**Background**

A rental firm hires out complete cocktail bars to hotels, fairs and parties. It needs a six-axis robot arm that stands behind the bar, fetches shakers and glasses, fills them at bottle valves, shakes and pours. Units are moved every week by event crews, get splashed with syrup and citrus, and are washed down each night. Guests are kept out of reach by the counter and a screen.

**Goals**

- Carry 5 kg, held in the gripper, anywhere in its reach.
- Hold a vessel 900 mm from the arm's upright axis, 150 mm above the counter, over at least 300 degrees round.
- Grip round vessels from 65 to 85 mm across.
- Come back to the same spot within 1 mm.
- Hold the full load if the power fails.
- Know its position at switch-on after six months in store.
- Works cost of the arm, without its control cabinet: 9,000 euros at most, at 200 arms a year.

**Constraints**

- It bolts down from below to the counter plates that the firm already has: four M12 on a 140 mm square, and two 8 mm dowels 204 mm apart.
- Tools fit a flange to ISO 9409-1-31.5-4-M5.
- No more than 280 mm across at the counter, sockets included but without their plugs.
- No more than 55 kg, so that two people can move it.
- Sealed to IP65.
- Supply: 220 V single phase, 2.4 kW, by way of a cabinet under the counter.
- If the control loses one of the three main axes at full speed with full load, the arm must still come to rest without damage.

We are a small builder of arms with our own mills, lathes, grinder and assembly benches. Within a day's drive we have sheet metal and welding shops, moulders of plastic and rubber, foundries for sand and die casting, forges, extruders, printing bureaus, platers, painters and circuit board makers.

# The design

**What a full shaker asks of each joint**

I start from the reach. With the shoulder axis 380 mm above the counter, a vessel held at 150 mm lies 230 mm below it. An upper arm of 380 mm and a forearm of 430 mm put the wrist centre 810 mm out. The vessel's middle is 255 mm beyond that, so with the tool level it reaches √(810² − 230²) + 255 = 1,030 mm.

The shoulder carries the worst load, with the arm straight out. The 5 kg alone asks 5 × 9.81 × 1.065 = 52 N m. With the links I estimate 147 N m, to be confirmed on the scales. On the same basis the elbow needs about 67 N m. The wrist bend needs 14, of which the load is 5 × 9.81 × 0.255 = 12.5, and the forearm roll needs the same 14 when the wrist is bent square. Gravity asks nothing of the waist. Half a turn in 1.5 s with the arm out means 5.6 rad/s² on some 16 kg m², rotor included, or 90 N m.

**A slim column with the motors inside**

The first choice is where the motors go. A boxed 750 W servo is 80 mm square. Set beside a hollow gear shaft of 54 mm, its far corner stands 114 mm off the axis, so the column grows to about 240 mm. With sockets at the back, that uses up nearly all of the 280 mm, and each belt wants tensioning. I put frameless motors on the gears' own axes instead, and the column is 192 mm.

A planetary gear with 5 arc minutes of play would let the vessel wander 1.5 mm at 1,065 mm. Strain wave gears have hardly any play, and their hollow shafts pass the wiring.

J1 to J4 are therefore cartridges: gear, motor, brake and encoder on one shaft, built and tried on the bench. The torques allow 70% at most for the gear, and stay within its own rating:

- J1: size 32, 80:1, 750 W, 118 N m against 90.
- J2: size 32, 100:1, the same motor, 165 N m against 147.
- J3: size 25, 100:1, 400 W, 80 N m against 67.
- J4: size 20, 50:1, 200 W, 22 N m against 14.

J1 and J2 share motor, housing, shaft and brake. J3 and J4 share shaft, brake and bearing. That serves the cost.

The upper arm could hold the shoulder and elbow from both sides, but two cheeks would make the arm 2 × (138 + 58) = 392 mm wide. I use one, on crossed roller bearings in the gears. Twelve M5 screws of class 12.9 hold it to J2. At 9 N m each gives about 9 kN, so friction carries 12 × 9,000 × 0.15 × 0.036 = 580 N m against the drive's peak of 400.

A cartridge won't fit at J5. Size 20 is about 130 mm long, and beside the wrist the 160 mm fork leaves 48 mm a side. So a 150 W servo lies across the forearm, 102 mm behind the axis, and a 9 mm toothed belt drives a flat 50:1 unit that gives 16 N m against 14. A ball bearing on a hollow trunnion holds the other side. J6 has a 100 W servo inside the wrist body, in line with a flat unit of 11 N m; the vessel sits on its axis, so gravity asks little there.

**Shells**

Iron would add 1.7 kg for every kilogram of aluminium casting, and the 9 kg to spare under 55 would be gone after 5.3 kg of castings. Milling from solid loses on cost: the base's block alone would weigh 0.24 × 0.24 × 0.19 × 2,700 = 30 kg. Dies for pressure casting don't pay at 200 a year. So base, shoulder, upper arm, elbow, forearm and wrist body are sand cast in A356, with walls of 6 to 7 mm in the large shells, and milled only at seats and openings. The sand cores need wide openings, which then serve for assembly and wiring.

The sculpted shoulder, elbow and fork covers are ABS from simple two-plate moulds. Their screws bear on steel sleeves, and soft foam seals them, because 2.5 mm of plastic can't press a hard gasket evenly. The hood on the forearm would not release from such a mould, so it is printed in PA12. Round covers are turned in 6061 and close on NBR.

**Keeping syrup out and wires in**

Each turning seam has a lip seal. At J1 and J4 it runs on 6061 hubs. Paint or bare metal would soon wear there, so both hubs are anodised and stay unpainted; the hard anodising that the lands need isn't called for in the model yet. At J2 and J3 it would run on the upper arm's cast aluminium, which would wear, so hardened stainless rings go there. O-rings close the screwed metal faces at the waist, the roll joint and the bottom plate; the wrist's fixed faces go together with sealant.

Wires run through acetal sleeves in the hollow shafts, 18 mm inside at J1 and J2 and 14.5 mm at J3 and J4. At J5 they pass the trunnion and take up the travel in a loose coil. J6's gear has a solid centre, so the gripper's cable runs outside, in a loop for J5 and one and a half loose turns for J6. It has a plug at each end and counts as a wearing part.

Magnetic encoders on J1 to J4 and the servos' own on J5 and J6 count turns from a 3.6 V cell while the cabinet is off. The cell has its own small cover at the back of the base.

**Where the travel ends**

A post on the gear's flange, running between two pads in the hub, is the simplest stop. J2 and J3 have that. At the waist, travel of 150 degrees each way would leave under 26 degrees for each pad. So J1's post pushes a sliding steel dog, which squeezes polyurethane pads 138 degrees long, and the waist turns 170 degrees each way. J4 works alike. J3 has little room: the hood meets the shoulder about 3 degrees past the stop.

**Gripper**

A bought electric gripper with 18 mm of travel a jaw carries milled 7075 fingers with NBR pads. Holding 5 kg by friction at 140 N needs a coefficient of 49 / 280 = 0.18, before any shaking. With the usual factor of two that is 0.35, more than syrupy rubber can promise, and the fingers reach only 8 degrees past the vessel's widest point. Shakers and fingers need shapes that interlock, so that no shaker can slide down or out at the front. A bead round the shaker could lie in the 8 mm between the upper and lower pads and keep it from sliding down. What holds it at the front is to be worked out, on shakers that the firm accepts.

**Building and servicing it**

The J1 cartridge drops into the base from above. The shoulder is screwed to it through the cap's opening, then come J2, upper arm, elbow with J3 and J4, forearm and wrist. The wiring is threaded through the built arm before covers and tool go on; only J3's motor and brake are plugged in earlier, before their cartridge goes in. Each cartridge slides over two dowels, so it can be changed as a unit. A gauge pin at each seam sets the zeros; it lies in notches, and at J5 slides from a notch into a reamed hole.

**Against the brief**

- 5 kg: held still, met at the joints on the estimated masses, with 165 N m against 147 at J2 and 16 against 14 at J5. These are the thinnest margins, so I weigh the first arm. How warm the motors get when it moves the load all evening is to be tested. At the grip, 5 kg is missed until shakers and fingers interlock.
- Reach and turn: met, 1,030 mm and 340 degrees.
- Vessels: met, 59 to 94 mm. Grip on wet glass is to be tested.
- Return within 1 mm: to be tested.
- Power failure: met by rating at the joints. J2's brake holds 3.2 × 100 = 320 N m, J3's 150, J4's 75 and J5's 24. At the grip the full load is missed here too, until shakers and fingers interlock. The gripper has a brake too, but how well it keeps its grip is to be tested.
- Position after six months: to be tested. The four encoder boards take 8 µA each, 0.14 Ah in that time; the servos' encoders add to it.
- Counter plate and tool flange: met in size, with four M12 on a 140 mm square and two 8 mm dowel holes 204 mm apart, and four M5 on a 31.5 mm circle round a 20 mm recess. The dowel holes have only the general tolerance, ±0.5 mm on 204, and need a close one.
- Width: met, 249 mm over the sockets.
- Mass: met, 46 kg by estimate. That two people can move it safely is missed, for want of handles.
- IP65: to be tested, as is what citrus and the nightly wash do to paint, ABS and rubber. The gripper's specification names no protection class yet, and needs one.
- Supply: the motors add up to 2,350 W at the shaft, which with losses passes 2,400 W. They don't all peak together, but the controller must cap the draw, which is to be tested.
- Hard stops at full speed: missed. By estimate J1 takes 85% of full speed, and all of it only with the brake closed. J2 takes about two thirds and J3 a third, even with the brake closed. After a faster run-in, stop and gear must be inspected. So the cabinet has a watch of its own on J1 to J3. It listens on their encoders' lines, and through the stop circuit it cuts the torque and closes the brakes as soon as an axis strays from its commanded path. Toward its ends of travel each axis must slow down so early that brake and stop can still catch it. From where is to be worked out, from the delays of watch and brake and the inertia on each axis, and the arm loses pace there. A bent arm can meet the counter before any stop, so the brake alone must catch it there; those points are to be worked out too.
- Cost: not costed, so not shown. Quotes and shop hours must be added up against the 9,000 euros before release. Sand castings, shared cartridge parts and simple moulds serve it.

Three more weak spots stay open. J6 has no hard stop, so the cabinet's watch must take it in too. Wound backwards past about −120 degrees, the tool cable bends tighter than it should, so pours go the positive way. The model still lets J6 turn to −360, and its range must end where the cable's does. The third is the worst: there is no lifting eye, so crews lift the folded arm in a sling, and it can slip out. The castings need threaded bosses for carrying handles on both sides of its centre of gravity, which I have yet to find, together with a folded pose that leaves two people room to stand.

The model that follows still lacks my interlocking grip and handle bosses, and the controller the points from which J1 to J3 slow down. I won't release the arm without all three, nor before J6, the hubs' anodising and the tolerance of the base's dowel holes are put right.

design.py (build123d, millimetres) builds the pieces and their assembly, and ends with product, the parts list, where each made piece names the folder of its shop programs. Its other words: bodies: what moves as one, the first standing still; joins: how the copies of a body hold; joints: a tree, each at 0 in the pose drawn; stops: copies that meet at the end of a range; couples: gears, screws, belts and cables; order: each copy with the way it comes from, and how far; show: about six seconds of the product at work; stands: false if it is held, hung or bolted down; mounted: what a wall, door or bench holds; yearly: how many are made in a year; spec: the ratings, loads, sizes and flows of such a product; drives: what moves each axis; tools: tool points with their payload; unit: two parts of one bought reducer or screw; harnesses: wires and cables with their ends, holds and runs, cut to length; tolerances: datums, sizes and fits that matter, by piece. Part 1 of 4:

FILE: design.py
"""Six-axis robot arm of the 5 kg class, with the gripper that it tends a bar with."""

import functools
import math
from bisect import bisect
from collections import defaultdict, namedtuple
from dataclasses import dataclass, replace
from itertools import accumulate

from build123d import *


# ---------------------------------------------------------------- axes and pose
WAIST_HEIGHT = 195  # underside of the shoulder
SHOULDER_HEIGHT = 380
ARM_SIDE = 138  # waist axis to the upper arm's inner face
ARM_LENGTH = 380
FOREARM_SIDE = 20  # waist axis to the forearm's axis
ROLL_SEAM = 210  # elbow axis to the roll hub's flange
FOREARM_LENGTH = 430
FLANGE_REACH = 90
VESSEL_REACH = 255  # wrist centre to the middle of the gripped vessel
POSE = {"waist": -26, "shoulder": -43, "elbow": 137, "roll": 0, "bend": -16, "twist": 0}  # from upright and straight
TRAVEL = {"waist": 170, "shoulder": 110, "elbow": 148, "roll": 160, "bend": 120, "twist": 360}  # each way
ZERO_NOTCH, SHORT_NOTCH = (4, 8), 3  # wide, long: at an axis's zero, a gauge pin 4 x 12 lies in the notches on both sides of its seam
ZERO_R = {"J1": 94, "J2": 87, "J3": 65, "J4": 53, "J6": 28.5}  # from the axis to the notches' floor

# ---------------------------------------------------------------- fits and fastenings
FIT = 0.04  # play of a pilot or a bonded seat; it comes off the shaft, unless that is a bought ring
WIDE_FIT, DOWEL_PLAY = 0.15, 0.05  # of the hubs' large pilots, of flats and of dowels in a reducer's flange; of a dowel's free end and of a bonded pin
DOWEL_POSITION, PILOT_POSITION = 0.05, 0.07  # the zones in which a reamed hole and a milled pilot lie
BEARING_PRESS = 0.01  # a journal is ground to k5
LEAD_IN = 0.5
PITCH = {3: 0.5, 4: 0.7, 5: 0.8, 12: 1.75}
CLEAR = {3: 3.4, 4: 4.5, 5: 5.5}
SINK = {3: 6, 4: 8, 5: 9.5}
CAP_HEAD = {3: (5.5, 2.5), 4: (7, 3), 5: (8.5, 4)}  # ISO 4762: head, key
BUTTON_HEAD = (7.6, 2.2, 2.5)  # ISO 7380 M4: head, height, key
SET_SCREW = {3: (4, 1.5), 4: (5, 2)}  # ISO 4026: length, key
LOCK_WASHER, WASHER = (8, 4.3, 0.5), (9, 4.3, 0.8)  # DIN 6798 A M4, pressed flat; ISO 7089 M4
GASKET_T, GASKET_GAP = 1, 0.85  # free and squeezed
WAIST_RING, ROLL_RING, BOTTOM_RING = (145, 2), (84, 1.5), (150, 2)  # NBR O-rings, bore and cord, between faces that are screwed metal to metal
O_RING_GROOVE = (1.4, 0.75)  # wide and deep, in cords
FOAM_T, FOAM_GAP = 2, 1.4  # closed-cell foam under the plastic covers, free and squeezed
LIMITER = {3: (4.2, 3.2), 4: (5.5, 4.3)}  # steel sleeves in the plastic covers, which take the screws' force
COVER_DRAFT, WELL_WALL, COVER_FILLET = 1.5, 1.6, 1.5
COVER_WALL, COVER_SEAT, COVER_PLAY = 2.5, 4, 0.5  # the screw heads bear COVER_SEAT above the casting
CAST_FILLET = 3
OVERRUN = 8  # a skin runs this far past the face that is cut on it

# ---------------------------------------------------------------- cartridges of J1 to J4
DECK = 12  # wall of a casting under a reducer's flange
HUB_PILOT, HUB_LENGTH, HUB_PLATE, HUB_THREAD = 3, 10, 18, 9
CLAMP_T = 2  # a steel ring spreads the force of the output screws on the aluminium
OUTPUT_DOWEL, LINK_DOWEL, NOSE_DOWEL = (5, 20, 8), (5, 12, 7), (3, 8, 5)  # diameter, length, depth pressed in
WEAR_WALL, WEAR_LEAD_IN = 2, (1.2, 2.2)  # hardened rings under the seals of J2 and J3
JOINT_GAP = 1.5
SEAL_WIDTH = 7
END_TURNS = 5  # the windings stand out of the stack
CAN_FLANGE, CAN_WALL, CAN_PILOT, CAN_ROOM = 5, 10, 2, 7.5
BEARING_WIDTH, RACEWAY = 7, (3, 0.7)
SPRING_ROOM, SPRING_SEAT, SPRING_WAVES = 1.5, 3, 3  # wave spring behind the rotor's floating bearing
SPRING_T = {"large": 0.5, "small": 0.45}  # its strip
SHAFT_FLANGE, SHAFT_PILOT, SHAFT_FLAT = 4, 3, 1
RING_D, RING_LENGTH, RING_WALL = 34, 10, 2.5
BOARD_D, BOARD_BORE, BOARD_PCD, BOARD_T, BOARD_HOLE = 64, 36, 54, 1.6, 3.2
BOARD_PLUG = (25.5, 40)  # radius, angle
BOARD_SLOT = (9, 60)  # width, angle: the board comes off over the harness
BOARD_LIFT, TIE_LIFT, STANDOFF_STUD, STANDOFF_FLATS = 6, 15, 6, 5.5
SLEEVE_FLANGE_T = 3
STEADY_T, STEADY_ARM, STEADY_RIM, STEADY_PLAY = 1.5, 7, 4, 0.3  # the plate that carries the sleeve's rear end
LEAD_HOLE = 6.5
MOTOR_SOCKET, BRAKE_SOCKET, BRAKE_SOCKET_ANGLE = (6, 15, 14), (6, 9, 8), -60  # deep, wide, long
EARTH_LUG, EARTH_PAIR, EARTH_THREAD = (30, 24, 6), (14, 6.5), 7.6  # a cast lug in an opening; its two screws, apart and inside the edge
STOP_PLAY, STOP_FOOT, STOP_DOWELS, STOP_FLOOR = 0.5, 53, 30, 4  # of a stop block: half angles of its foot and its dowels; steel under its screws
STOP_RAIL, STOP_ROOT = 25, 0.5  # half angle of the rail that carries a post over the reducer's edge; radius at the root of each step
PAD_FILL, PAD_STROKE, PAD_NECK = 0.8, 0.25, 5  # a stop pad's share of its groove's width; the share of its length that it gives; radius behind its head
DOG_PLAY = 0.2
TIE_T, TIE_OFFSET, TIE_AT, TIE_EYE, TIE_NECK = 1.5, 13.5, 8, 4, 2.5


@dataclass(frozen=True)
class Size:
    """One size of cartridge. Its axis is z, with z = 0 under the reducer's flange and the output above."""

    number: int
    flange: float  # hollow strain wave reducer
    flange_t: float
    pcd: float
    screw: int
    screw_length: int
    body: float
    back: float
    face: float
    output: float
    output_pcd: float
    output_n: int
    output_screw: int
    bore: float
    input_d: float
    input_length: float
    input_pcd: float
    input_screw: int
    stator: float  # frameless motor and its housing
    air_gap: float
    stack: float
    stack_at: float
    can: float
    can_pcd: float
    kind: str  # rotor shaft and what sits on it
    neck: float
    rotor_bore: float
    bearing: tuple
    shaft_bore: float
    brake: tuple  # diameter, length, bolt circle
    sleeve: tuple  # outside, inside, length, flange, bolt circle
    seal: tuple  # hub, seat
    clamp: float  # width of the clamp ring
    dowel: tuple  # through the flange: diameter, length, depth in the casting

    @property
    def stack_end(self):
        return -self.back - self.stack_at - self.stack

    @property
    def can_end(self):
        return self.stack_end - CAN_ROOM - CAN_WALL

    @property
    def brake_end(self):
        return self.can_end - self.brake[1]

    @property
    def tail(self):
        return self.bearing[0] - 1

    @property
    def hub_end(self):
        return self.face - HUB_PILOT

    @property
    def link(self):
        return self.hub_end + HUB_LENGTH

    @property
    def collar(self):
        return self.link - JOINT_GAP

    @property
    def seal_seat(self):
        return self.collar - SEAL_WIDTH - LEAD_IN

    @property
    def well(self):
        return self.flange + 2

    @property
    def plate(self):
        return self.face + HUB_PLATE


S32 = Size(32, flange=147, flange_t=11, pcd=132, screw=5, screw_length=20, body=115, back=32.5, face=25,
           output=97, output_pcd=72, output_n=12, output_screw=5, bore=36, input_d=54, input_length=7, input_pcd=45, input_screw=4,
           stator=85, air_gap=63, stack=23, stack_at=17, can=93, can_pcd=104,
           kind="large", neck=36, rotor_bore=32, bearing=(30, 42), shaft_bore=24, brake=(76, 20, 66), sleeve=(22, 18, 170, 42, 34),
           seal=(145, 165), clamp=13, dowel=(6, 30, 9))
S25 = Size(25, flange=115, flange_t=9, pcd=102, screw=4, screw_length=16, body=90, back=27.5, face=21,
           output=76, output_pcd=57, output_n=12, output_screw=4, bore=29, input_d=42, input_length=6, input_pcd=35.5, input_screw=3,
           stator=70, air_gap=51, stack=18, stack_at=19, can=76, can_pcd=82.5,
           kind="small", neck=29, rotor_bore=27, bearing=(25, 37), shaft_bore=19, brake=(60, 15, 52), sleeve=(17.5, 14.5, 153, 35, 27),
           seal=(110, 125), clamp=10, dowel=(5, 24, 7))
S20 = replace(S25, number=20, flange=95, flange_t=8, pcd=84, screw=3, screw_length=14, body=74, back=25.5, face=19,
              output=62, output_pcd=46, output_n=8, bore=21, stator=54, air_gap=38, can=60, can_pcd=66.5,
              seal=(85, 102), clamp=8.5, dowel=(4, 20, 5))

# End stops: a steel post on the reducer's flange runs in a groove of the hub, and meets a polyurethane pad that the groove's end backs.
# J1 and J4 turn too far for that: their post meets a dog, which reaches through the hub and slides between two long pads in a bed in the casting.
# The controller brakes each axis on a ramp that ends at its limit. Behind that, the stops bear the drives' peak torque, and a run-in with
# full load and closed brakes: J1 and J4 at full speed, J2 at two thirds of it, and J3, where the hood meets the shoulder 3 degrees on, at a third.
# angle: of the post on the flange; reach: the travel at which it meets; groove, bed: two radii and a depth; rail: its height;
# post, slide, neck: their half angles; pad: its angle
Stop = namedtuple("Stop", "size angle reach groove rail post pad dog", defaults=[None])
Dog = namedtuple("Dog", "bed slide neck")
STOPS = {"J1": Stop(S32, 270, TRAVEL["waist"] + 2, (57.5, 68, 8), 0, 4, 138, Dog((51, 70, 21), 22, 10)),
         "J2": Stop(S32, 0, TRAVEL["shoulder"] + 3, (51, 66.5, 20), 0, 10, 45),
         "J3": Stop(S25, 180, TRAVEL["elbow"] + 0.5, (40, 49.5, 24), 4, 8, 8.5),
         "J4": Stop(S20, 180, TRAVEL["roll"] + 3, (33.5, 40.5, 10), 4, 9, 55, Dog((31.5, 41.5, 11), 28, 14))}

# ---------------------------------------------------------------- base
COLUMN_R, COLUMN_WALL = 96, 7
FOOT_R, FOOT_RIM, FOOT_TOP, FOOT_FLARE, FOOT_ROOT_R = 120, 18, 34, 28, 99
FOOT_BORE, FOOT_RING = 144, 24
FOOT_SQUARE, FOOT_DOWELS = 140, 204  # four M12 from below and two dowel holes
BOTTOM_D, BOTTOM_DEPTH, BOTTOM_T, BOTTOM_PCD, BOTTOM_SCREWS = 178, 6, 3, 165, 12
PANEL, PANEL_T, PANEL_WINDOW, PANEL_SCREWS = (86, 110), 10, (64, 88), (74, 49)  # connector plate
PANEL_X, PANEL_Z, PANEL_BOSS = 100, 92, (105, 104, 156)
Socket = namedtuple("Socket", "at bore flange screws shell rings")  # rings: circles of pins, and how many on each
POWER_SOCKET = Socket((-15, -20), 30, 38, 30, 32, ((0, 1), (8, 6), (15.5, 12), (23, 18)))
SIGNAL_SOCKET = Socket((20, -31), 22, 31, 24.6, 25, ((4, 3), (10.5, 8), (17, 15)))  # MIL-DTL-26482, shell 16
SOCKET_SHANK, TOOL_SHANK, POTTING = 14, 9, 10  # resin covers the solder cups and grips their wires
BASE_EARTH_Z = 13
BATTERY_BOARD, BATTERY_AT, BATTERY_SCREWS, BATTERY_PLUG = (62, 38), (0, 22), (49, 29), (0, -13)
CELL_PEGS, CELL_PEG_D = (46.5, 12), 2.6  # of an AA holder
CELL_WINDOW, CELL_GRIP = (60, 21), (28, 32)  # the holder stands in this window of the connector plate, with room for two fingertips
BATTERY_COVER, BATTERY_COVER_T, BATTERY_COVER_SCREWS = (69, 41), 5, (60, 31)
RATING_PLATE, RATING_Y, RATING_Z = (44, 42, 1), 94, 87

# ---------------------------------------------------------------- shoulder
BARREL_R, BARREL_BLEND = 89, 14
CREASE_Z, CREASE_R, CREASE_DEPTH = 280, 7, 1.5  # a soft crease runs round the column under the barrel
CAP_TILT, CAP_PLANE, CAP_WINDOW, CAP_PCD, CAP_FRAME = 60, 42, 146, 159, 12
CAP_D, CAP_NOSE = 170, (54, 65, 127, 49)  # cap and gasket reach on to the barrel; the cap's edge ends in a land about 1 high
WAIST_HUB = (176, 11, 160)  # flange, its thickness, bolt circle
SHOULDER_BORE, SHOULDER_RING = 92, 27  # the ring over the hub holds the bed of the stop's dog and pads

# ---------------------------------------------------------------- upper arm
ARM_RADII, ARM_WALL, ARM_FACE, ARM_WIDEST, ARM_EDGE = (92, 68), 6, 58, 18, 1.5
ARM_FLANK = [(0, 3.5), (8, 1), (18, 0), (30, 1), (42, 4), (50, 8), (56, 13)]  # height, and how far the outline is set in there
ARM_ROOM = [(6, 12), (10, 8), (18, 6), (30, 7), (41, 10.5), (47, 14.5), (50, 19)]
ARM_RIB = (215, 5, 10, 52)  # long, thick, high, apart
LID_FRAME, ARM_BOSS, ARM_EARTH = 12, (23, 14), (47, 75)  # the hubs' inner bosses, high and sloping; radius and angle of the earth screws
ARM_LEDGE = HUB_PLATE + HUB_PILOT - HUB_LENGTH + TIE_LIFT - BOARD_LIFT  # a face round each clamp ring's well takes the tie posts and earth screws
Lid = namedtuple("Lid", "d height window pcd n spot ties")
HUB_LID = Lid(152, 17, 124, 138, 6, 108, [(-44, TIE_OFFSET), (44, -TIE_OFFSET)])
ELBOW_LID = Lid(105, 10, 82, 92, 4, 81, [(-34.5, TIE_OFFSET)])

# ---------------------------------------------------------------- elbow; rows are x, half width, half height, fullness
ELBOW_ROWS = [(-72, 63, 72, 2.4), (20, 63, 72, 2.6), (80, 61, 66, 2.6), (150, 58, 58, 2.2), (200, 56, 56, 2), (217, 56, 56, 2)]
ELBOW_ROOM = [(-66, 57, 66, 2.4), (20, 57, 66, 2.6), (80, 55, 60, 2.6), (150, 52, 52, 2.2), (172, 51, 51, 2.1)]
ELBOW_BARREL_R, ELBOW_WALL, ELBOW_BLEND = 67.5, 6.5, 12
ELBOW_COVER_Y, ELBOW_COVER_SPAN, ELBOW_COVER_R, ELBOW_WINDOW_R, ELBOW_FRAME = 48, 92, 42, 31, 11
ELBOW_LUG_AT = 25

# ---------------------------------------------------------------- forearm
FORK_R, FORK_GAP, FORK_THROAT, THROAT_WALL = 48, 64, 70, 8
FOREARM_ROWS = [(210, 54, 54, 2), (226, 54, 54, 2), (265, 61, 53, 2.4), (312, 80, 50, 3.4), (365, 80, 48, 4), (478, 80, 48, 4)]
FOREARM_ROOM = [(240, 49, 46, 2), (258, 52, 44, 2.4), (292, 38, 42, 4), (352, 38, 42, 5)]
ROLL_HUB, ROLL_SPIGOT = (108, 8, 96), (84, 5)  # flange, its thickness, bolt circle
FOREARM_BORE, SPIGOT_GAP = 56, 0.5
FORK_RIM, FORK_FLOOR, FORK_POCKET_R, FORK_POCKET_END, FORK_COVER_END, FORK_COVER_R = 52, 45, 35.5, 127, 144, 50
FORK_SCREWS = [(-40.5, 0), (20, 39.5), (20, -39.5), (88, 39.5), (88, -39.5), (137, 0)]
FORK_GASKET_R = 45  # the foam reaches under the cover's rim
FORK_BOSS, FORK_BOSS_EDGE = (34, 31), (5, 3.5)  # radius and height of the round boss on each cover; its edge, outside and inside
FORK_SEAM = (42, 1.5, 0.8)  # a groove across each cover: behind the axis, wide, deep
MOTOR_WINDOWS, WIRE_WINDOWS = [(46, 44), (16, 58)], [(46, 62)]  # the narrow one passes the motor's outlet
THROAT_PLUG = (55, 7)
HOOD_ROWS = [(220, 43, 65, 2.5), (349, 43, 65, 2.5)]
HOOD_BASE, HOOD_ENDS = 30, (48, 62)
HOOD_X, HOOD_Z, HOOD_PAD, HOOD_OPENING, HOOD_SCREWS = 294, 54, (94, 56), (74, 36), (38, 46)
HOOD_WINDOW, HOOD_WINDOW_AT, HOOD_TIE = (62, 22), (0, -5), (-12, 11.5)
FORK_TIE, PRONG_TIE, FORK_EARTH = (48, 11.5), (72, -10.5), [(43, -6), (63, 8)]
TOOL_SOCKET_AT = (264, -59, 0)  # on the far side
CLIP_AT, CLIP_TURN = (362, -40, 46.5), 45  # the clip on the far prong leads the tool cable outward
CLIP_BORE, CLIP_BAND, CLIP_SCREW, CLIP_END = 3.5, (10, 1.2), 10, 15  # nylon P-clips squeeze the tool cable on both sides of J5 and of J6
BEND_LOOP = [(375, -80, 40), (385, -98, -20), (410, -80, -85), (470, -60, -100), (520, -50, -50)]  # the tool cable hangs in this loop for J5
COIL_D, COIL_TURNS, COIL_SAG, COIL_ENDS = 128, 1.5, 15, (95, 120)  # its loose turns round the tool's root take up J6

# ---------------------------------------------------------------- wrist drives
SERVO_SIDE, SERVO_CORNERS, SERVO_PILOT, SERVO_PCD, SERVO_FLANGE = 40, 54, (30, 2.5), 46, 5  # 40 mm servo flange, with holes for M4
SERVO_STACK, SERVO_BRAKE, SERVO_ENCODER = {"J5": 62, "J6": 50}, 22, 16  # lengths of 150 W and 100 W
SERVO_SHAFT, SERVO_FLAT, SERVO_FLAT_AT, SERVO_ROTOR, SERVO_SHIELD = (8, 25), 3.5, 8, 22, 8
SERVO_OUTLET, OUTLET_AT = (5.5, 10, 10), 3  # high, wide, long; behind the brake
BELT_PITCH, BELT_TEETH, BELT_WIDTH, PULLEY_TEETH = 3, 100, 9, 32  # HTD 3M
BELT_SPAN = BELT_PITCH * (BELT_TEETH - PULLEY_TEETH) / 2
PULLEY_R = PULLEY_TEETH * BELT_PITCH / (2 * math.pi)
BELT_LAND, BELT_BACK, BELT_TOOTH = 0.38, 0.8, 1.15
PULLEY_AT, PULLEY_FLANGE, PULLEY_FACE, PULLEY_HUB = 18, (34, 1.2), 10.3, (20, 7.5)  # the motor's pulley guides the belt
INPUT_FACE, INPUT_SHOULDER, INPUT_SHAFT, END_WASHER = 12, 12, 11.5, (12, 3.2, 1.2)  # the reducer's pulley has no flanges
KEY, KEYWAY, SERVO_KEY_AT = (10, 3), (1.8, 1.4), 16  # round-ended, 3 square as on the shafts of 40 mm servos; deep in shaft and hub
MOTOR_PLATE, MOTOR_PLATE_SCREWS, MOTOR_SLOT, BELT_TAKE_UP = (44, 68, 5), (28, 56), 3.6, 3
# flat strain wave units with crossed roller bearings: size 20 on J5, size 17 on J6
BEND_SIZE, BEND_FLANGE, BEND_PCD, BEND_NOSE, BEND_COVER = 20, (70, 20), 64, (58, 5.5), (57, 25)
BEND_OUTPUT, BEND_OUTPUT_PCD, BEND_PILOT, BEND_SEAL = 45, 30, 1.2, (45, 52, 4)
TWIST_SIZE, TWIST_D, TWIST_FLANGE, TWIST_NOSE, TWIST_LENGTH, TWIST_PCD = 17, 62, 19.7, (49.5, 4.8), 26.5, 56
TWIST_OUTPUT, TWIST_OUTPUT_PCD, TWIST_SEAL = 38, 31, (40, 47, 4)
ADAPTER_T, NOSE_RING_T, NOSE_RING_SEAT = 7.5, 11.3, 6.3
NOSE_EAR, NOSE_EAR_AT, NOSE_EAR_ROOT = 12, 38, 7  # it carries a cable clip on the far side: width, radius of the screw, fillet
TRUNNION_BEARING, TRUNNION_SEAL = (45, 58), (45, 58, 5)
TRUNNION_PILOT, TRUNNION_FLOOR, TRUNNION_LIP, TRUNNION_BORE, TRUNNION_EYE = 2, 6, (48, 2), 39, 16
TRUNNION_STUDS, WRIST_TIE_TURN = 14, 55  # radius of its earth screw and of its tie bar's post
BUMPER, BUMPER_T, BUMPER_REACH = (58, 72), 12, TRAVEL["bend"] + 1  # J6's housing meets it between these distances from the wrist centre

# ---------------------------------------------------------------- wrist body and tool
WRIST_NOSE, WRIST_TAIL, WRIST_END_R, WRIST_R, WRIST_CHEEK, WRIST_BOSS = 43, -47, 32, 38, 31, 54
WRIST_POCKET, WRIST_GROOVE, WRIST_CAP_HEIGHT, WRIST_CAP_PCD, WRIST_SCREW_SEAT = (43, 6), (16, 5), 8, 54, 24.5
LEAD_SLOT = 13
FLANGE_D, FLANGE_T, FLANGE_RECESS, FLANGE_PCD, FLANGE_PIN = 40, 13, (20, 6), 31.5, 5  # ISO 9409-1-31.5-4-M5
FLANGE_SPIGOT, FLANGE_COLLAR = (12, 2), (4, 3.5)  # the collar lies behind the tool's face, flush with the nose ring, and has the zero notch
BEND_NOTCH_R, BEND_NOTCH_LONG = WRIST_NOSE + (ADAPTER_T - ZERO_NOTCH[0]) / 2, 16  # at the zero of J5, the pin slides from this notch into the motor adapter
TOOL_PLATE, TOOL_SPIGOT, TOOL_SCREWS = (72, 66, 11), 4, (44, 40)  # the adapter is round, for the tool cable to wind on: diameter, across its flats, thick
GRIPPER, GRIPPER_FOOT, GRIPPER_EAR, GRIPPER_PILOT = (34, 66, 88), (53, 50, 5), 4, (12, 2)
GRIPPER_SOCKET_AT, GRIPPER_MOTOR, RACK_AT, RACK, PINION_R = 42, (22, 6, 46), 76, (9, 44, 8), 4.5
JAW, JAW_AT, JAW_STROKE, JAW_SCREWS = (20, 8, 22), 14, 9, (93.5, 101.5)
FINGER_T, FINGER_HIGH, FINGER_ROOT, FINGER_BLEND = 8, 24, 89, 5
BLADE_T, BLADE_ANGLES = 5, (-62, 8)  # the tips open to 94 mm, and the pads close to 59
PAD_START, PAD_T, PAD_HIGH, VESSEL_R = -40, 4.5, 8, 38.5


# ================================================================ frames
def frame(origin, x, z):
    return Plane(origin, x_dir=x, z_dir=z).location


def point(at, x=0, y=0, z=0):
    return [round(v, 4) for v in (at * Pos(x, y, z)).position]


def way(at, x=0, y=0, z=1):
    return [round(v, 6) for v in (at * Pos(x, y, z)).position - at.position]


def level(z):
    """A face at z that looks up."""
    return Pos(0, 0, z)


def under(z):
    """A face at z that looks down."""
    return Pos(0, 0, z) * Rot(180, 0, 0)


def polar(r, angle):
    return r * math.cos(math.radians(angle)), r * math.sin(math.radians(angle))


def ring(pcd, n, start=0):
    return [polar(pcd / 2, start + 360 * k / n) for k in range(n)]


def corners(wide, high, at=(0, 0)):
    return [(at[0] + u * wide / 2, at[1] + v * high / 2) for u, v in ((1, 1), (-1, 1), (-1, -1), (1, -1))]


def turned_over(spots):
    return [(x, -y) for x, y in spots]


# seats and faces, each in the frame of its casting
J1_SEAT = level(WAIST_HEIGHT - S32.link)
BOTTOM_FACE, BASE_EARTH_FACE = under(BOTTOM_DEPTH), under(BASE_EARTH_Z)
PANEL_FACE = frame((PANEL_X, 0, PANEL_Z), (0, 1, 0), (1, 0, 0))
RATING_FACE = frame((0, -RATING_Y, RATING_Z), (1, 0, 0), (0, -1, 0))
J2_AXIS = frame((0, 0, SHOULDER_HEIGHT), (0, 0, -1), (0, -1, 0))
J2_SEAT = J2_AXIS * level(ARM_SIDE - S32.link)
WAIST_FACE = under(WAIST_HEIGHT + WAIST_HUB[1])
CAP_FACE = level(SHOULDER_HEIGHT) * Rot(CAP_TILT - 90, 0, 0) * level(CAP_PLANE)
ARM_ENDS = [(S32, HUB_LID, Pos(0, 0, 0)), (S25, ELBOW_LID, Pos(ARM_LENGTH, 0, 0))]
ARM_NOTCHES = {"J2": Rot(0, 0, 180) * under(0), "J3": Pos(ARM_LENGTH, 0, 0) * under(0)}
J3_AXIS = frame((0, 0, 0), (1, 0, 0), (0, 1, 0))
J3_SEAT = J3_AXIS * level(ARM_SIDE - FOREARM_SIDE - S25.link)
J4_SEAT = frame((ROLL_SEAM - S20.link, 0, 0), (0, -1, 0), (1, 0, 0))
ELBOW_FACE = frame((ELBOW_COVER_SPAN / 2, -ELBOW_COVER_Y, 0), (1, 0, 0), (0, -1, 0))
ROLL_FACE = J4_SEAT * under(S20.link + ROLL_HUB[1])
DOG_FACES = {"J1": level(S32.plate), "J4": level(S20.link + ROLL_HUB[1] + ROLL_SPIGOT[1])}  # of the hubs, which the dogs slide on
BELT_SIDE, WIRE_SIDE = (frame((FOREARM_LENGTH, side * FORK_FLOOR, 0), (-1, 0, 0), (0, side, 0)) for side in (1, -1))
FORK_FACE = level(FORK_RIM - FORK_FLOOR)
PRONG = FORK_FLOOR - FORK_GAP / 2
THROAT_FACE = frame((FOREARM_LENGTH - FORK_THROAT, 0, 0), (0, 1, 0), (1, 0, 0))
HOOD_FACE = Pos(HOOD_X, 0, HOOD_Z)
TOOL_SOCKET_FACE = frame(TOOL_SOCKET_AT, (-1, 0, 0), (0, -1, 0))
CLIP_FACE = Pos(*CLIP_AT) * Rot(0, 0, 90 - CLIP_TURN) * Pos(-CLIP_SCREW, 0)
J6_AXIS = frame((0, 0, 0), (0, 0, 1), (1, 0, 0))
NOSE_FACE, TAIL_FACE = J6_AXIS * level(WRIST_NOSE), J6_AXIS * under(WRIST_TAIL)
DRIVE_CHEEK, IDLE_CHEEK = (frame((0, side * WRIST_CHEEK, 0), (-1, 0, 0), (0, side, 0)) for side in (1, -1))
BEND_SEAT = BELT_SIDE * level(BEND_NOSE[1] - PRONG)
BEND_FACE = WRIST_CHEEK - BEND_PILOT - BEND_SEAT.position.Y

# the links, in the product's frame
BASE = Rot(0, 0, -POSE["waist"])
ARM = Pos(0, -ARM_SIDE, SHOULDER_HEIGHT) * Rot(90, 0, 0) * Rot(0, 0, 90 + POSE["shoulder"])
ELBOW = ARM * Pos(ARM_LENGTH, 0, FOREARM_SIDE - ARM_SIDE) * Rot(0, 0, POSE["elbow"]) * Rot(90, 0, 0)
FOREARM = ELBOW * Rot(POSE["roll"], 0, 0)
WRIST = FOREARM * Pos(FOREARM_LENGTH, 0, 0) * Rot(0, POSE["bend"], 0)
FLANGE = WRIST * J6_AXIS * level(FLANGE_REACH) * Rot(0, 0, POSE["twist"])
HAND = FLANGE * level(TOOL_PLATE[2])
VESSEL_AT = VESSEL_REACH - FLANGE_REACH - TOOL_PLATE[2]


# ================================================================ features that the pieces share
# A pattern of holes that go down from a face. kind: drill, tap or ream; sink: a counterbore's diameter and its height above the face.
Holes = namedtuple("Holes", "face spots d depth kind blind sink pitch", defaults=("drill", False, None, None))


def clear(face, spots, m, depth, sunk=0):
    return Holes(face, spots, CLEAR[m], depth, sink=(SINK[m], sunk) if sunk else None)


def tapped(face, spots, m, depth, blind=False, pitch=None):
    return Holes(face, spots, m, depth, "tap", blind, pitch=pitch or PITCH[m])


def reamed(face, spots, d, depth, blind=False):
    return Holes(face, spots, d, depth, "ream", blind)


def earth_holes(face, spots):
    return tapped(face, spots, 4, EARTH_THREAD, blind=True)


def lug_holes(face, edge):
    return earth_holes(face, [(side * EARTH_PAIR[0] / 2, edge - EARTH_PAIR[1]) for side in (-1, 1)])


def dowel_seat(face, spots, dowel):
    return reamed(face, spots, dowel[0], dowel[2], blind=True)


def dowel_socket(face, spots, dowel, play):
    """The hole that a dowel's free end slides into."""
    return reamed(face, spots, dowel[0] + play, dowel[1] - dowel[2] + 1, blind=True)


def pilot(holes):
    """Diameter and depth of the drill that goes before a tap or reamer."""
    if holes.kind == "tap":
        return round(holes.d - holes.pitch, 2), holes.depth + 3 * holes.pitch
    return (round(holes.d - 0.2, 1), holes.depth + 1) if holes.kind == "ream" else (holes.d, holes.depth)


def outline(points, plane=Plane.XY):
    """A face through points; a third number rounds that corner, or chamfers it if it is negative."""
    with BuildSketch(plane) as sketch:
        Polygon(*[p[:2] for p in points], align=None)
        for u, v, size in (p for p in points if len(p) == 3):
            corner = sketch.vertices().sort_by_distance((u, v, 0))[0]
            fillet(corner, size) if size > 0 else chamfer(corner, -size)
    return sketch.sketch


def disc(d):
    with BuildSketch() as sketch:
        Circle(d / 2)
    return sketch.sketch


def oblong(wide, high, r=None):
    """A rectangle with round corners, or with round ends."""
    with BuildSketch() as sketch:
        RectangleRounded(wide, high, r) if r else SlotOverall(wide, high)
    return sketch.sketch


def sector(inner, outer, start, end, corner=0):
    """A part of a ring between two angles."""
    with BuildSketch() as sketch:
        with BuildLine():
            arcs = [CenterArc((0, 0), r, start, end - start) for r in (inner, outer)]
            for t in (0, 1):
                Line(*(arc @ t for arc in arcs))
        make_face()
        if corner:
            fillet(sketch.vertices(), corner)
    return sketch.sketch


def arc_slot(inner, outer, start, end):
    with BuildSketch() as sketch:
        add(sector(inner, outer, start, end))
        with Locations(*(polar((inner + outer) / 2, angle) for angle in (start, end))):
            Circle((outer - inner) / 2)
    return sketch.sketch


def lugged(window, edge, along=0):
    """An opening, less the lug for the earth screws."""
    with BuildSketch() as sketch:
        add(window)
        with Locations((along, edge)):
            RectangleRounded(*EARTH_LUG, mode=Mode.SUBTRACT)
    return sketch.sketch


def spin(profile, at=Location(), mode=Mode.ADD):
    """Revolves a profile of (radius, z) about the z of a frame."""
    revolve(at * outline(profile, Plane.XZ), Axis(at.position, at.z_axis.direction), mode=mode)


def prism(sketch, z0, z1, at=Location(), mode=Mode.ADD):
    """Extrudes a sketch from z0 to z1 of a frame."""
    extrude(at * level(z0) * sketch, amount=z1 - z0, dir=at.z_axis.direction, mode=mode)


def pocket(sketch, z0, z1, at=Location()):
    prism(sketch, z0, z1, at, Mode.SUBTRACT)


def zero_notch(j, at, long=ZERO_NOTCH[1]):
    """Cuts a joint's notch into the rim on a frame's x, down from its face."""
    wide = ZERO_NOTCH[0]
    pocket(Pos(ZERO_R[j] + 2 * wide, 0) * oblong(4 * wide, wide), -long, 0, at)


def tube(outer, inner, z0, z1):
    return [(inner / 2, z0, -0.3), (outer / 2, z0, -0.3), (outer / 2, z1, -0.3), (inner / 2, z1, -0.3)]


def ring_groove(inner, outer, deep, face):
    """Cuts a groove between two radii, down from a face."""
    spin([(inner, 0), (outer, 0), (outer, -deep), (inner, -deep)], face, Mode.SUBTRACT)


def o_ring_groove(bore, cord):
    """Two radii and a depth: the ring is squeezed by a quarter, and fills three quarters."""
    return bore / 2, bore / 2 + O_RING_GROOVE[0] * cord, O_RING_GROOVE[1] * cord


def drill(*patterns):
    """Cuts patterns of holes into the part that is being built."""
    for holes in patterns:
        r, (core, deep) = holes.d / 2, pilot(holes)
        mouth = [(0, holes.sink[1]), (holes.sink[0] / 2, holes.sink[1]), (holes.sink[0] / 2, 0)] if holes.sink else [(0, 0)]
        floor = [(core / 2, -holes.depth), (core / 2, -deep), (0, -deep - 0.18 * core)] if holes.blind else [(0, -holes.depth)]
        with BuildPart(mode=Mode.PRIVATE) as bit:
            spin([*mouth, (r, 0), (r, -holes.depth), *floor])
        add([holes.face * Pos(x, y) * bit.part for x, y in holes.spots], mode=Mode.SUBTRACT)


def flat_piece(sketch, thickness, *patterns, window=None):
    with BuildPart() as piece:
        prism(sketch, 0, thickness)
        if window:
            pocket(window, 0, thickness)
        drill(*patterns)
    return piece.part


def gasket(sketch, window, spots, m):
    return flat_piece(sketch, GASKET_T, clear(level(GASKET_T), spots, m, GASKET_T), window=window)


def foam_gasket(sketch, window, spots, m):
    return flat_piece(sketch, FOAM_T, Holes(level(FOAM_T), spots, LIMITER[m][0], FOAM_T), window=window)


def round_piece(profile, *patterns):
    with BuildPart() as piece:
        spin(profile)
        drill(*patterns)
    return piece.part


# ================================================================ sculpted skins
def cross_section(x, half, high, n, slope):
    """The outline at x; n is 2 for an ellipse and 4 for a full one. Both halves lean in from z = 0 by slope, the draft."""
    edges, turns = [], [k * math.pi / 400 for k in range(401)]
    for top in (high, -high):
        lean = min(slope * high, 0.6 * half) * min(n - 2, 1)
        rise = [abs(math.sin(t)) ** (2 / n) if 0 < k < 400 else 0 for k, t in enumerate(turns)]
        fine = [Vector(x, (half - lean * r) * math.copysign(abs(math.cos(t)) ** (2 / n), math.cos(t)), top * r) for t, r in zip(turns, rise)]
        run = [0, *accumulate((b - a).length for a, b in zip(fine, fine[1:]))]
        spots = [(bisect(run, s := run[-1] * k / 12) - 1, s) for k in range(1, 12)]
        points = [fine[0], *(fine[i] + (fine[i + 1] - fine[i]) * ((s - run[i]) / (run[i + 1] - run[i])) for i, s in spots), fine[-1]]
        ways = [Vector(0, -lean, side * top).normalized() * (run[-1] / 12) for side in (1, -1)]
        edges.append(Edge.make_spline(points, ways, parameters=list(range(13)), scale=False))
    return Wire(edges)


def closing_rows(row, depth, how):
    """Rows that close an end over depth: a dome, or a thick disc about y."""
    x, half, high, n = row
    rows = []
    for f in (0.12, 0.2, 0.3, 0.4, 0.5, 0.6, 0.7, 0.8, 0.87, 0.93, 0.97, 0.99, 1):
        sizes = {"dome": (half * f, high * f, n), "disc": (half * (1 - (1 - f * f) ** 2) ** 0.25, high * f, n - 1.2 * (1 - f * f))}[how]
        rows.append((x + depth * (1 - math.sqrt(1 - f * f)), *sizes))
    return rows


def even_rows(rows):
    """Rows at even steps, on curves that pass through the given ones and never overshoot them."""
    steps = [math.hypot(b[0] - a[0], max(abs(b[1] - a[1]), abs(b[2] - a[2]))) for a, b in zip(rows, rows[1:])]
    rates = [[(v - u) / h for u, v in zip(a, b)] for a, b, h in zip(rows, rows[1:], steps)]
    slopes = [rates[0], *([2 * p * q / (p + q) if p * q > 0 else 0 for p, q in zip(a, b)] for a, b in zip(rates, rates[1:])), rates[-1]]
    out, count = [], min(max(round(sum(steps) / 12), 20), 40)
    for i in range(count):
        s, k = i * sum(steps) / (count - 1), 0
        while k < len(steps) - 1 and s > steps[k]:
            s, k = s - steps[k], k + 1
        t, h = s / steps[k], steps[k]
        out.append([(1 + 2 * t) * (1 - t) ** 2 * a + t * (1 - t) ** 2 * h * p + t * t * (3 - 2 * t) * b + t * t * (t - 1) * h * q
                    for a, b, p, q in zip(rows[k], rows[k + 1], slopes[k], slopes[k + 1])])
    return out


def sculpted(rows, start=None, end=None, draft=1.5):
    """A smooth solid along x; start and end are (depth, how) for an end that is closed."""
    first = closing_rows(rows[0], *start) if start else rows[:1]
    last = closing_rows(rows[-1], -end[0], end[1])[::-1] if end else rows[-1:]
    return Solid.make_loft([cross_section(*row, math.tan(math.radians(draft))) for row in even_rows([*first, *rows[1:-1], *last])])


def pear(z, inset):
    """The upper arm's outline: a round end about each axis, and straight flanks."""
    big, small = (r - inset for r in ARM_RADII)
    angle = math.degrees(math.acos((big - small) / ARM_LENGTH))
    (ax, ay), (bx, by) = polar(big, angle), polar(small, angle)
    a, b, c, d = (ax, ay, z), (ax, -ay, z), (ARM_LENGTH + bx, -by, z), (ARM_LENGTH + bx, by, z)
    return Wire([Edge.make_three_point_arc(a, (-big, 0, z), b), Edge.make_line(b, c),
                 Edge.make_three_point_arc(c, (ARM_LENGTH + small, 0, z), d), Edge.make_line(d, a)])


def skin_cover(skin, face, rim, spots, m, end_wall=None):
    """A moulded shell that is cut from a link's skin above a face, with a well for each screw; skin and rim take an inset.

    Beyond x = end_wall the rim is a high wall, which meets the skin in a fillet.
    """
    lean, high = math.tan(math.radians(COVER_DRAFT)), COLUMN_R / 2
    well = CAP_HEAD[m][0] / 2 + COVER_PLAY

    def shell(inset, foot):
        add(face.inverse() * skin(inset))
        extrude(level(foot) * rim(inset), amount=COLUMN_R, taper=COVER_DRAFT, mode=Mode.INTERSECT)

    def wells(r, foot):
        for spot in spots:
            spin([(0, foot), (r, foot), (r + lean * high, foot + high), (0, foot + high)], Pos(*spot), Mode.SUBTRACT)

    with BuildPart() as hollow:
        shell(COVER_WALL, 0)
        if end_wall:
            fillet([e for e in hollow.edges() if e.center().X > end_wall and e.center().Z > COVER_SEAT], COVER_FILLET)
        wells(well + WELL_WALL, 0)
    with BuildPart() as cover:
        shell(0, FOAM_GAP)
        add(hollow.part, mode=Mode.SUBTRACT)
        wells(well, COVER_SEAT)
        drill(Holes(level(COVER_SEAT), spots, LIMITER[m][0], COVER_SEAT))
    return cover.part


# ================================================================ cartridges of J1 to J4
def flange_spots(s):
    return ring(s.pcd, 12, 15)


def output_spots(s):
    return ring(s.output_pcd, s.output_n, 180 / s.output_n)


def input_spots(s):
    return ring(s.input_pcd, 6)


def can_spots(s):
    return ring(s.can_pcd, 6, 30)


def brake_spots(s):
    return ring(s.brake[2], 3, 30)


def sleeve_spots(s):
    return ring(s.sleeve[4], 2, 90)


BOARD_SPOTS = ring(BOARD_PCD, 3, -30)


def seat_profile(s, reach):
    """What a casting loses to a cartridge: bore, flange well and seal seat, and all beyond the collar."""
    return [(0, -DECK - 1), (s.body / 2, -DECK - 1), (s.body / 2, 0, -LEAD_IN), (s.well / 2, 0), (s.well / 2, s.seal_seat),
            (s.seal[1] / 2, s.seal_seat), (s.seal[1] / 2, s.collar, -LEAD_IN), (reach, s.collar), (reach, s.collar + 2 * OVERRUN), (0, s.collar + 2 * OVERRUN)]


def stop_dowel_spots(stop):
    return [polar(stop.size.pcd / 2, stop.angle + side * STOP_DOWELS) for side in (-1, 1)]


def seat_holes(j, at):
    """The flange's screws, and the dowels that clock the cartridge and carry its stop."""
    s = STOPS[j].size
    return [tapped(at, flange_spots(s), s.screw, DECK + 1) if s.screw > 3 else tapped(at, flange_spots(s), s.screw, 7.5, blind=True),
            dowel_seat(at, stop_dowel_spots(STOPS[j]), s.dowel)]


def cut_seat(j, at, reach):
    s = STOPS[j].size
    spin(seat_profile(s, reach), at, Mode.SUBTRACT)
    zero_notch(j, at * level(s.collar))
    drill(*seat_holes(j, at))


def hub_face(s, land):
    """The side of a hub that meets the reducer: sleeve bore, pilot recess and the edge of the land."""
    return [(s.sleeve[0] / 2, s.face), (s.output / 2, s.face), (s.output / 2, s.hub_end, -LEAD_IN), (land / 2, s.hub_end, -2 * LEAD_IN)]


def hub_threads(s, at, spots, face):
    """M3 threads in an inner face of a hub, which are drilled and tapped from the reducer's side."""
    return tapped(at * under(face - HUB_THREAD), spots, 3, HUB_THREAD)._replace(sink=(CLEAR[3], face - HUB_THREAD - s.hub_end))


def hub_holes(s, at=Location()):
    """Output screws, sleeve screws and the dowel that clocks the hub."""
    face = at * under(s.face)
    return [clear(face, output_spots(s), s.output_screw, HUB_PLATE), hub_threads(s, at, sleeve_spots(s), s.plate),
            reamed(face, ring(s.output_pcd, 1), OUTPUT_DOWEL[0] + DOWEL_PLAY, HUB_PLATE)]


def output_dowel(s):
    return dowel_seat(level(s.face), ring(s.output_pcd, 1), OUTPUT_DOWEL)


def reducer_threads(s):
    """Tapped holes of the housing, the output and the input."""
    return (tapped(under(-s.back), can_spots(s), s.input_screw, 9), tapped(level(s.face), output_spots(s), s.output_screw, 12),
            tapped(under(-s.back - s.input_length), input_spots(s), s.input_screw, s.input_length - 0.3))


def make_reducer_housing(j):
    """Circular spline, outer race of the crossed roller bearing and rear cover."""
    s = STOPS[j].size
    r, top, shaft = (s.body - FIT) / 2, s.hub_end - 1, s.bore / 2 + 3
    with BuildPart() as housing:
        spin([(s.input_d / 2 + 0.5, -s.back - CAN_PILOT), (s.stator / 2, -s.back - CAN_PILOT, -LEAD_IN), (s.stator / 2, -s.back), (r, -s.back, -LEAD_IN),
              (r, 0), (s.flange / 2, 0), (s.flange / 2, s.flange_t), (r, s.flange_t), (r, top, -LEAD_IN), (s.output / 2 + 0.05, top),
              (s.output / 2 + 0.05, 2), (s.number * 1.27 + 0.3, 2), (s.number * 1.27 + 0.3, 9 - s.back), (shaft + 0.05, 9 - s.back),
              (shaft + 0.05, 0.5 - s.back), (s.input_d / 2 + 0.5, 0.5 - s.back)])
        drill(clear(level(s.flange_t), flange_spots(s), s.screw, s.flange_t), reducer_threads(s)[0],
              reamed(level(s.flange_t), stop_dowel_spots(STOPS[j]), s.dowel[0] + WIDE_FIT, s.flange_t))
    return housing.part


def make_reducer_output(s):
    """Inner race with the flexspline's cup."""
    cup, shaft = s.number * 1.27, s.bore / 2 + 3.3
    return round_piece([(shaft, 2.1), (cup - 0.8, 2.1), (cup - 0.8, 10 - s.back), (cup, 10 - s.back), (cup, 2.1), ((s.output - FIT) / 2, 2.1),
                        ((s.output - FIT) / 2, s.face, -LEAD_IN), (shaft, s.face)], reducer_threads(s)[1], output_dowel(s))


def make_wave_generator(s):
    """The reducer's hollow input shaft with the cam and its flexible bearing."""
    cam, shaft, end = s.number * 1.27 - 1.1, s.bore / 2 + 3, -s.back - s.input_length
    return round_piece([(s.bore / 2, end), ((s.input_d - FIT) / 2, end, -LEAD_IN), ((s.input_d - FIT) / 2, -s.back), (shaft, -s.back), (shaft, 10 - s.back),
                        (cam, 10 - s.back), (cam, 20 - s.back), (shaft, 20 - s.back), (shaft, s.face - 1), (s.bore / 2, s.face - 1)], reducer_threads(s)[2])


def rotor_shaft_profile(s, stock=0):
    """With z = 0 on the reducer's input end; stock is left on the journal for grinding."""
    seat, end = -s.back - s.input_length, s.brake_end - RING_LENGTH
    rim, rotor, journal = s.input_d / 2 + 3, (s.rotor_bore - FIT) / 2, (s.bearing[0] + BEARING_PRESS) / 2 + stock
    line = [(s.shaft_bore / 2, end, -0.3), ((s.tail - FIT) / 2, end, -LEAD_IN), ((s.tail - FIT) / 2, s.can_end), (journal, s.can_end + LEAD_IN),
            (journal, s.can_end + CAN_WALL), (rotor, s.can_end + CAN_WALL, -0.3), (rotor, s.stack_end + s.stack), (s.neck / 2, s.stack_end + s.stack),
            (s.neck / 2, seat - SHAFT_FLANGE), (rim, seat - SHAFT_FLANGE, -LEAD_IN), (rim, seat + SHAFT_PILOT, -LEAD_IN),
            (s.input_d / 2, seat + SHAFT_PILOT, -LEAD_IN), (s.input_d / 2, seat), (s.shaft_bore / 2, seat)]
    return [(r, z - seat, *corner) for r, z, *corner in line]


def rotor_shaft_holes(s):
    return clear(level(0), input_spots(s), s.input_screw, SHAFT_FLANGE)


def make_rotor_shaft(s):
    with BuildPart() as shaft:
        spin(rotor_shaft_profile(s))
        drill(rotor_shaft_holes(s))
        with Locations(level(s.can_end + s.back + s.input_length)), PolarLocations((s.tail - FIT) / 2 - SHAFT_FLAT, 2):  # two flats drive the brake disc
            Box(s.tail, s.tail, 2 * s.tail, align=(Align.MIN, Align.CENTER, Align.MAX), mode=Mode.SUBTRACT)
    return shaft.part


def flatted_bore(s):
    with BuildSketch() as bore:
        Circle(s.tail / 2)
        Rectangle(s.tail - 2 * SHAFT_FLAT + WIDE_FIT - FIT, 2 * s.tail, mode=Mode.INTERSECT)
    return bore.sketch


def motor_housing_profile(s):
    bore, race, rim = (s.stator + FIT) / 2, (s.bearing[1] + FIT / 2) / 2, s.body / 2 - 0.5
    lip = s.can_end + CAN_WALL - BEARING_WIDTH - SPRING_ROOM
    return [(race - SPRING_SEAT, s.can_end), (s.can / 2, s.can_end, -LEAD_IN), (s.can / 2, -s.back - CAN_FLANGE), (rim, -s.back - CAN_FLANGE, -0.3),
            (rim, -s.back, -0.3), (bore, -s.back, -LEAD_IN), (bore, s.stack_end), (s.stator / 2 - 1.5, s.stack_end), (s.stator / 2 - 1.5, s.can_end + CAN_WALL),
            (race, s.can_end + CAN_WALL, -LEAD_IN), (race, lip), (race - SPRING_SEAT, lip)]


def lead_face(s):
    return frame((s.can / 2, 0, s.stack_end - CAN_ROOM / 2), (0, 0, 1), (1, 0, 0))


def motor_housing_holes(s):
    return [clear(level(-s.back), can_spots(s), s.input_screw, CAN_FLANGE), tapped(under(s.can_end), turned_over(brake_spots(s)), 3, 6.5, blind=True),
            Holes(lead_face(s), [(0, 0)], LEAD_HOLE, 7)]


def make_motor_housing(s):
    return round_piece(motor_housing_profile(s), *motor_housing_holes(s))


def make_stator(s):
    """Laminations with their potted end turns."""
    r, gap, turns = s.stator / 2, s.air_gap / 2, s.stator / 2 - 2.5
    return round_piece([(gap, 0), (gap + 0.5, 0), (gap + 0.5, -END_TURNS, 2), (turns, -END_TURNS, 1), (turns, 0), (r, 0, -0.3), (r, s.stack, -0.3), (turns, s.stack),
                        (turns, s.stack + END_TURNS, 2), (gap + 0.5, s.stack + END_TURNS, 2), (gap + 0.5, s.stack), (gap, s.stack)])


def make_rotor(s):
    """Where it covers the shaft's screws, its hub has holes for their key."""
    key = CAP_HEAD[s.input_screw][1] + 1.5
    keyholes = [Holes(level(s.stack), input_spots(s), key, s.stack)] if s.air_gap > s.input_pcd + 3 * key else []
    return round_piece(tube(s.air_gap - 1.2, s.rotor_bore, 0, s.stack), *keyholes)


def make_wave_spring(s):
    """Drawn 0.2 higher than its room."""
    wide, rise = SPRING_SEAT - 0.5, SPRING_ROOM + 0.2 - SPRING_T[s.kind]
    with BuildPart(mode=Mode.PRIVATE) as wave:
        for k in range(13):
            with BuildSketch(Plane.XZ.rotated((0, 0, 30 * k / SPRING_WAVES))), Locations(((s.bearing[1] - wide) / 2 - 0.2, rise * math.sin(k * math.pi / 12) ** 2)):
                Rectangle(wide, SPRING_T[s.kind], align=(Align.CENTER, Align.MIN))
        loft()
    with BuildPart() as spring, PolarLocations(0, SPRING_WAVES):
        add(wave.part)
    return spring.part

def make_motor_socket(s):
    """The stator's leads end in this socket, whose stem sticks in the housing's wall."""
    deep, wide, long = MOTOR_SOCKET
    with BuildPart() as socket:
        prism(oblong(long, wide, 1), 0, deep)
        prism(disc(LEAD_HOLE), (s.stator - s.can) / 2 - 2.5, 0)
    return socket.part


def brake_threads(s):
    return tapped(under(-s.brake[1]), turned_over(BOARD_SPOTS), 3, 7)


def brake_socket_face(s):
    return Rot(0, 0, BRAKE_SOCKET_ANGLE) * Pos(s.brake[0] / 2 + BRAKE_SOCKET[0] / 2, 0) * under(-BRAKE_SOCKET[2])


def make_brake(s):
    """Pressure plate, armature and coil body round the disc."""
    d, length, pcd = s.brake
    hub, rim = s.tail / 2 + 3.5, pcd / 2 - 3
    with BuildPart() as brake:
        spin([(hub, 0), (d / 2, 0), (d / 2, -length, -LEAD_IN), (hub, -length), (hub, -5.1), (rim, -5.1), (rim, -1.9), (hub, -1.9)])
        prism(oblong(BRAKE_SOCKET[0] + 1, BRAKE_SOCKET[1], 1), -BRAKE_SOCKET[2], 0, brake_socket_face(s) * Pos(-0.5, 0))
        drill(clear(level(0), brake_spots(s), 3, length), brake_threads(s))
    return brake.part


def make_brake_disc(s):
    with BuildPart() as lining:
        prism(disc(s.tail + 6), -s.brake[1], 0)
        prism(disc(s.brake[2] - 7), -5, -2)
        pocket(flatted_bore(s), -s.brake[1], 0)
        spin([(s.tail / 2 - 0.1, 0), (s.tail / 2 + 0.3, 0), (s.tail / 2 - 0.1, -0.4)], mode=Mode.SUBTRACT)
    return lining.part


def ring_thread(s):
    """The set screw of the encoder's ring bears on one of the shaft's flats."""
    return tapped(frame((s.tail / 2 + RING_WALL, 0, -RING_LENGTH / 4), (0, 0, 1), (1, 0, 0)), [(0, 0)], 3, RING_WALL + SHAFT_FLAT + FIT / 2)


def make_encoder_ring(s):
    with BuildPart() as magnet:
        prism(disc(s.tail + 2 * RING_WALL), -RING_LENGTH / 2, 0)
        prism(disc(RING_D), -RING_LENGTH, -RING_LENGTH / 2)
        pocket(flatted_bore(s), -RING_LENGTH, 0)
        drill(ring_thread(s))
    return magnet.part


def make_encoder_board():
    with BuildSketch() as shape:
        Circle(BOARD_D / 2)
        Circle(BOARD_BORE / 2, mode=Mode.SUBTRACT)
        Rectangle(BOARD_D, *BOARD_SLOT, align=(Align.MIN, Align.CENTER), mode=Mode.SUBTRACT)
        fillet(shape.vertices().filter_by(lambda v: v.Y > 1), 1.5)
    return flat_piece(shape.sketch, BOARD_T, Holes(level(BOARD_T), turned_over(BOARD_SPOTS), BOARD_HOLE, BOARD_T))


def sleeve_profile(s):
    outer, inner, length, flange, _ = s.sleeve
    return [(inner / 2, -length, -LEAD_IN), (outer / 2 - 0.05, -length, -0.3), (outer / 2 - 0.05, 0), (flange / 2, 0),
            (flange / 2, SLEEVE_FLANGE_T, -0.3), (inner / 2, SLEEVE_FLANGE_T, 2.5)]


def sleeve_holes(s):
    return clear(level(SLEEVE_FLANGE_T), sleeve_spots(s), 3, SLEEVE_FLANGE_T)


def make_cable_sleeve(s):
    return round_piece(sleeve_profile(s), sleeve_holes(s))


def make_sleeve_steady(s):
    """Three arms on the board's posts keep the sleeve clear of the spinning shaft."""
    with BuildSketch() as star:
        Circle(s.sleeve[0] / 2 + STEADY_RIM)
        with PolarLocations(BOARD_PCD / 4, 3, -30):
            SlotCenterToCenter(BOARD_PCD / 2, STEADY_ARM)
    return flat_piece(star.sketch, STEADY_T, clear(level(STEADY_T), BOARD_SPOTS, 3, STEADY_T), window=disc(s.sleeve[0] + STEADY_PLAY))


def make_clamp_ring(s):
    return flat_piece(disc(s.output_pcd + s.clamp), CLAMP_T, clear(level(CLAMP_T), output_spots(s), s.output_screw, CLAMP_T), window=disc(s.output_pcd - s.clamp))


def make_lip_seal(shaft, bore, wide=SEAL_WIDTH):
    land, seat, band = shaft / 2, bore / 2, (bore - shaft) / 2
    return round_piece([(seat, 0, -0.3), (seat, wide), (land + 0.7, wide), (land + 0.7, 0.55 * wide), (land, 0.4 * wide), (land, 0.3 * wide), (land + 0.7, 0.15 * wide),
                        (land + band / 3, 0.15 * wide), (land + band / 3, 0.8 * wide), (seat - band / 4, 0.8 * wide), (seat - band / 4, 0)])


def wear_seat(s):
    return s.seal[0] - 2 * WEAR_WALL - WIDE_FIT / 2


def wear_ring_profile(s, stock=0):
    land, bore = s.seal[0] / 2, s.seal[0] / 2 - WEAR_WALL - stock
    return [(bore, 0), (land - WEAR_LEAD_IN[0], 0), (land + stock, WEAR_LEAD_IN[1] * (1 + stock / WEAR_LEAD_IN[0])), (land + stock, HUB_LENGTH, -0.3 - stock),
            (bore, HUB_LENGTH, -LEAD_IN - stock)]


def make_wear_ring(s):
    return round_piece(wear_ring_profile(s))


def pad_bed(stop):
    return stop.dog.bed if stop.dog else stop.groove


def pad_face(stop):
    """The angle in the hub at which a pad's face lies; the pad runs anticlockwise from there, and the other is its mirror image."""
    return stop.dog.slide if stop.dog else stop.reach + stop.post - 180


def stop_groove(stop):
    """The slot whose ends back the pads."""
    end = pad_face(stop) + stop.pad
    return arc_slot(*pad_bed(stop)[:2], -end, end if stop.dog else 360 + end)


def dog_slot(stop):
    """The dog's neck passes the hub in this slot, whose ends it reaches only after a pad's whole stroke."""
    end = stop.dog.neck + PAD_STROKE * stop.pad + 3
    return arc_slot(stop.groove[0] + DOG_PLAY, stop.groove[1] - DOG_PLAY, -end, end)


def stop_post(stop, half):
    return sector(stop.groove[0] + STOP_PLAY, stop.groove[1] - STOP_PLAY, -half, half)


def overhangs(stop):
    """Whether the post reaches in over the reducer's body."""
    return stop.groove[0] < stop.size.body / 2


def stop_block_steps(stop):
    """Outline and top of the foot, of the rail if there is one, and of the post."""
    s = stop.size
    high = s.hub_end - STOP_PLAY - s.flange_t
    rail = {"rail": (stop_post(stop, STOP_RAIL), high + stop.rail)} if stop.rail else {}
    return {"foot": (sector(s.body / 2 + STOP_PLAY, s.flange / 2 - STOP_PLAY, -STOP_FOOT, STOP_FOOT, 1), high), **rail,
            "post": (stop_post(stop, stop.post), high + stop.groove[2])}


def stop_block_holes(stop):
    s, high = stop.size, stop_block_steps(stop)["foot"][1]
    floor = max(STOP_FLOOR, s.screw)
    return [clear(level(floor), [flange_spots(s)[k] for k in range(-2, 2)], s.screw, floor, sunk=high + stop.groove[2] - floor),
            reamed(level(high), stop_dowel_spots(stop._replace(angle=0)), s.dowel[0] + DOWEL_PLAY, high)]


def stop_dog_steps(j):
    """Outline and top of the slide, of the neck, and of the tooth that the post meets."""
    stop = STOPS[j]
    inner, outer, deep = stop.dog.bed
    slide, hub = deep - DOG_PLAY, DOG_FACES[j].position.Z - stop.size.hub_end
    return {"slide": (sector(inner + DOG_PLAY, outer - DOG_PLAY, -stop.dog.slide, stop.dog.slide, 1), slide),
            "neck": (stop_post(stop, stop.dog.neck), slide + hub - stop.groove[2]),
            "tooth": (stop_post(stop, 180 - stop.reach - stop.post), slide + hub - stop.rail - STOP_PLAY)}


def stepped_piece(steps):
    tops = [top for _, top in steps.values()]
    with BuildPart() as piece:
        for (sketch, top), root in zip(steps.values(), [0, *tops]):
            prism(sketch, root, top)
        fillet([e for e in piece.edges() if e.is_interior and any(f.normal_at().Z > 0.99 for f in piece.faces() if e in f.edges())], STOP_ROOT)
    return piece.part


def make_stop_block(j):
    stop = STOPS[j]
    steps = stop_block_steps(stop)
    with BuildPart() as block:
        add(stepped_piece(steps))
        if overhangs(stop):
            pocket(disc(stop.size.body + 2 * STOP_PLAY), 0, steps["foot"][1] + STOP_ROOT, Rot(0, 0, 180))
        drill(*stop_block_holes(stop))
    return block.part


def make_stop_dog(j):
    return stepped_piece(stop_dog_steps(j))


def pad_thickness(stop):
    return stop.dog.bed[2] - 1 if stop.dog else stop.groove[2] - stop.rail


def stop_pad_outline(stop):
    inner, outer, _ = pad_bed(stop)
    middle, half = (inner + outer) / 2, (outer - inner) / 2
    with BuildSketch() as pad:
        add(sector(middle - PAD_FILL * half, middle + PAD_FILL * half, 0, stop.pad))
        with Locations(Rot(0, 0, stop.pad) * Pos(middle, 0) * Rot(0, 0, -90)):  # the head fills the groove's end
            Circle(half)
        fillet(pad.vertices().filter_by(lambda v: v.Y > 1), PAD_NECK)
    return pad.sketch


def make_stop_pad(j):
    return flat_piece(stop_pad_outline(STOPS[j]), pad_thickness(STOPS[j]))


def make_tie_bar():
    """An eye for one screw, and a finger with a hammer head that the harness is tied along."""
    e, y, n, head = TIE_EYE, TIE_OFFSET, TIE_NECK, TIE_AT + 3
    shape = outline([(-e, -e, 3), (e, -e, 3), (e, y - n, 0.8), (head, y - n), (head, y - e), (head + 3, y - e, 1), (head + 3, y + e, 1),
                     (head, y + e), (head, y + n), (-e, y + n, 2)])
    return flat_piece(shape, TIE_T, clear(level(TIE_T), [(0, 0)], 3, TIE_T))
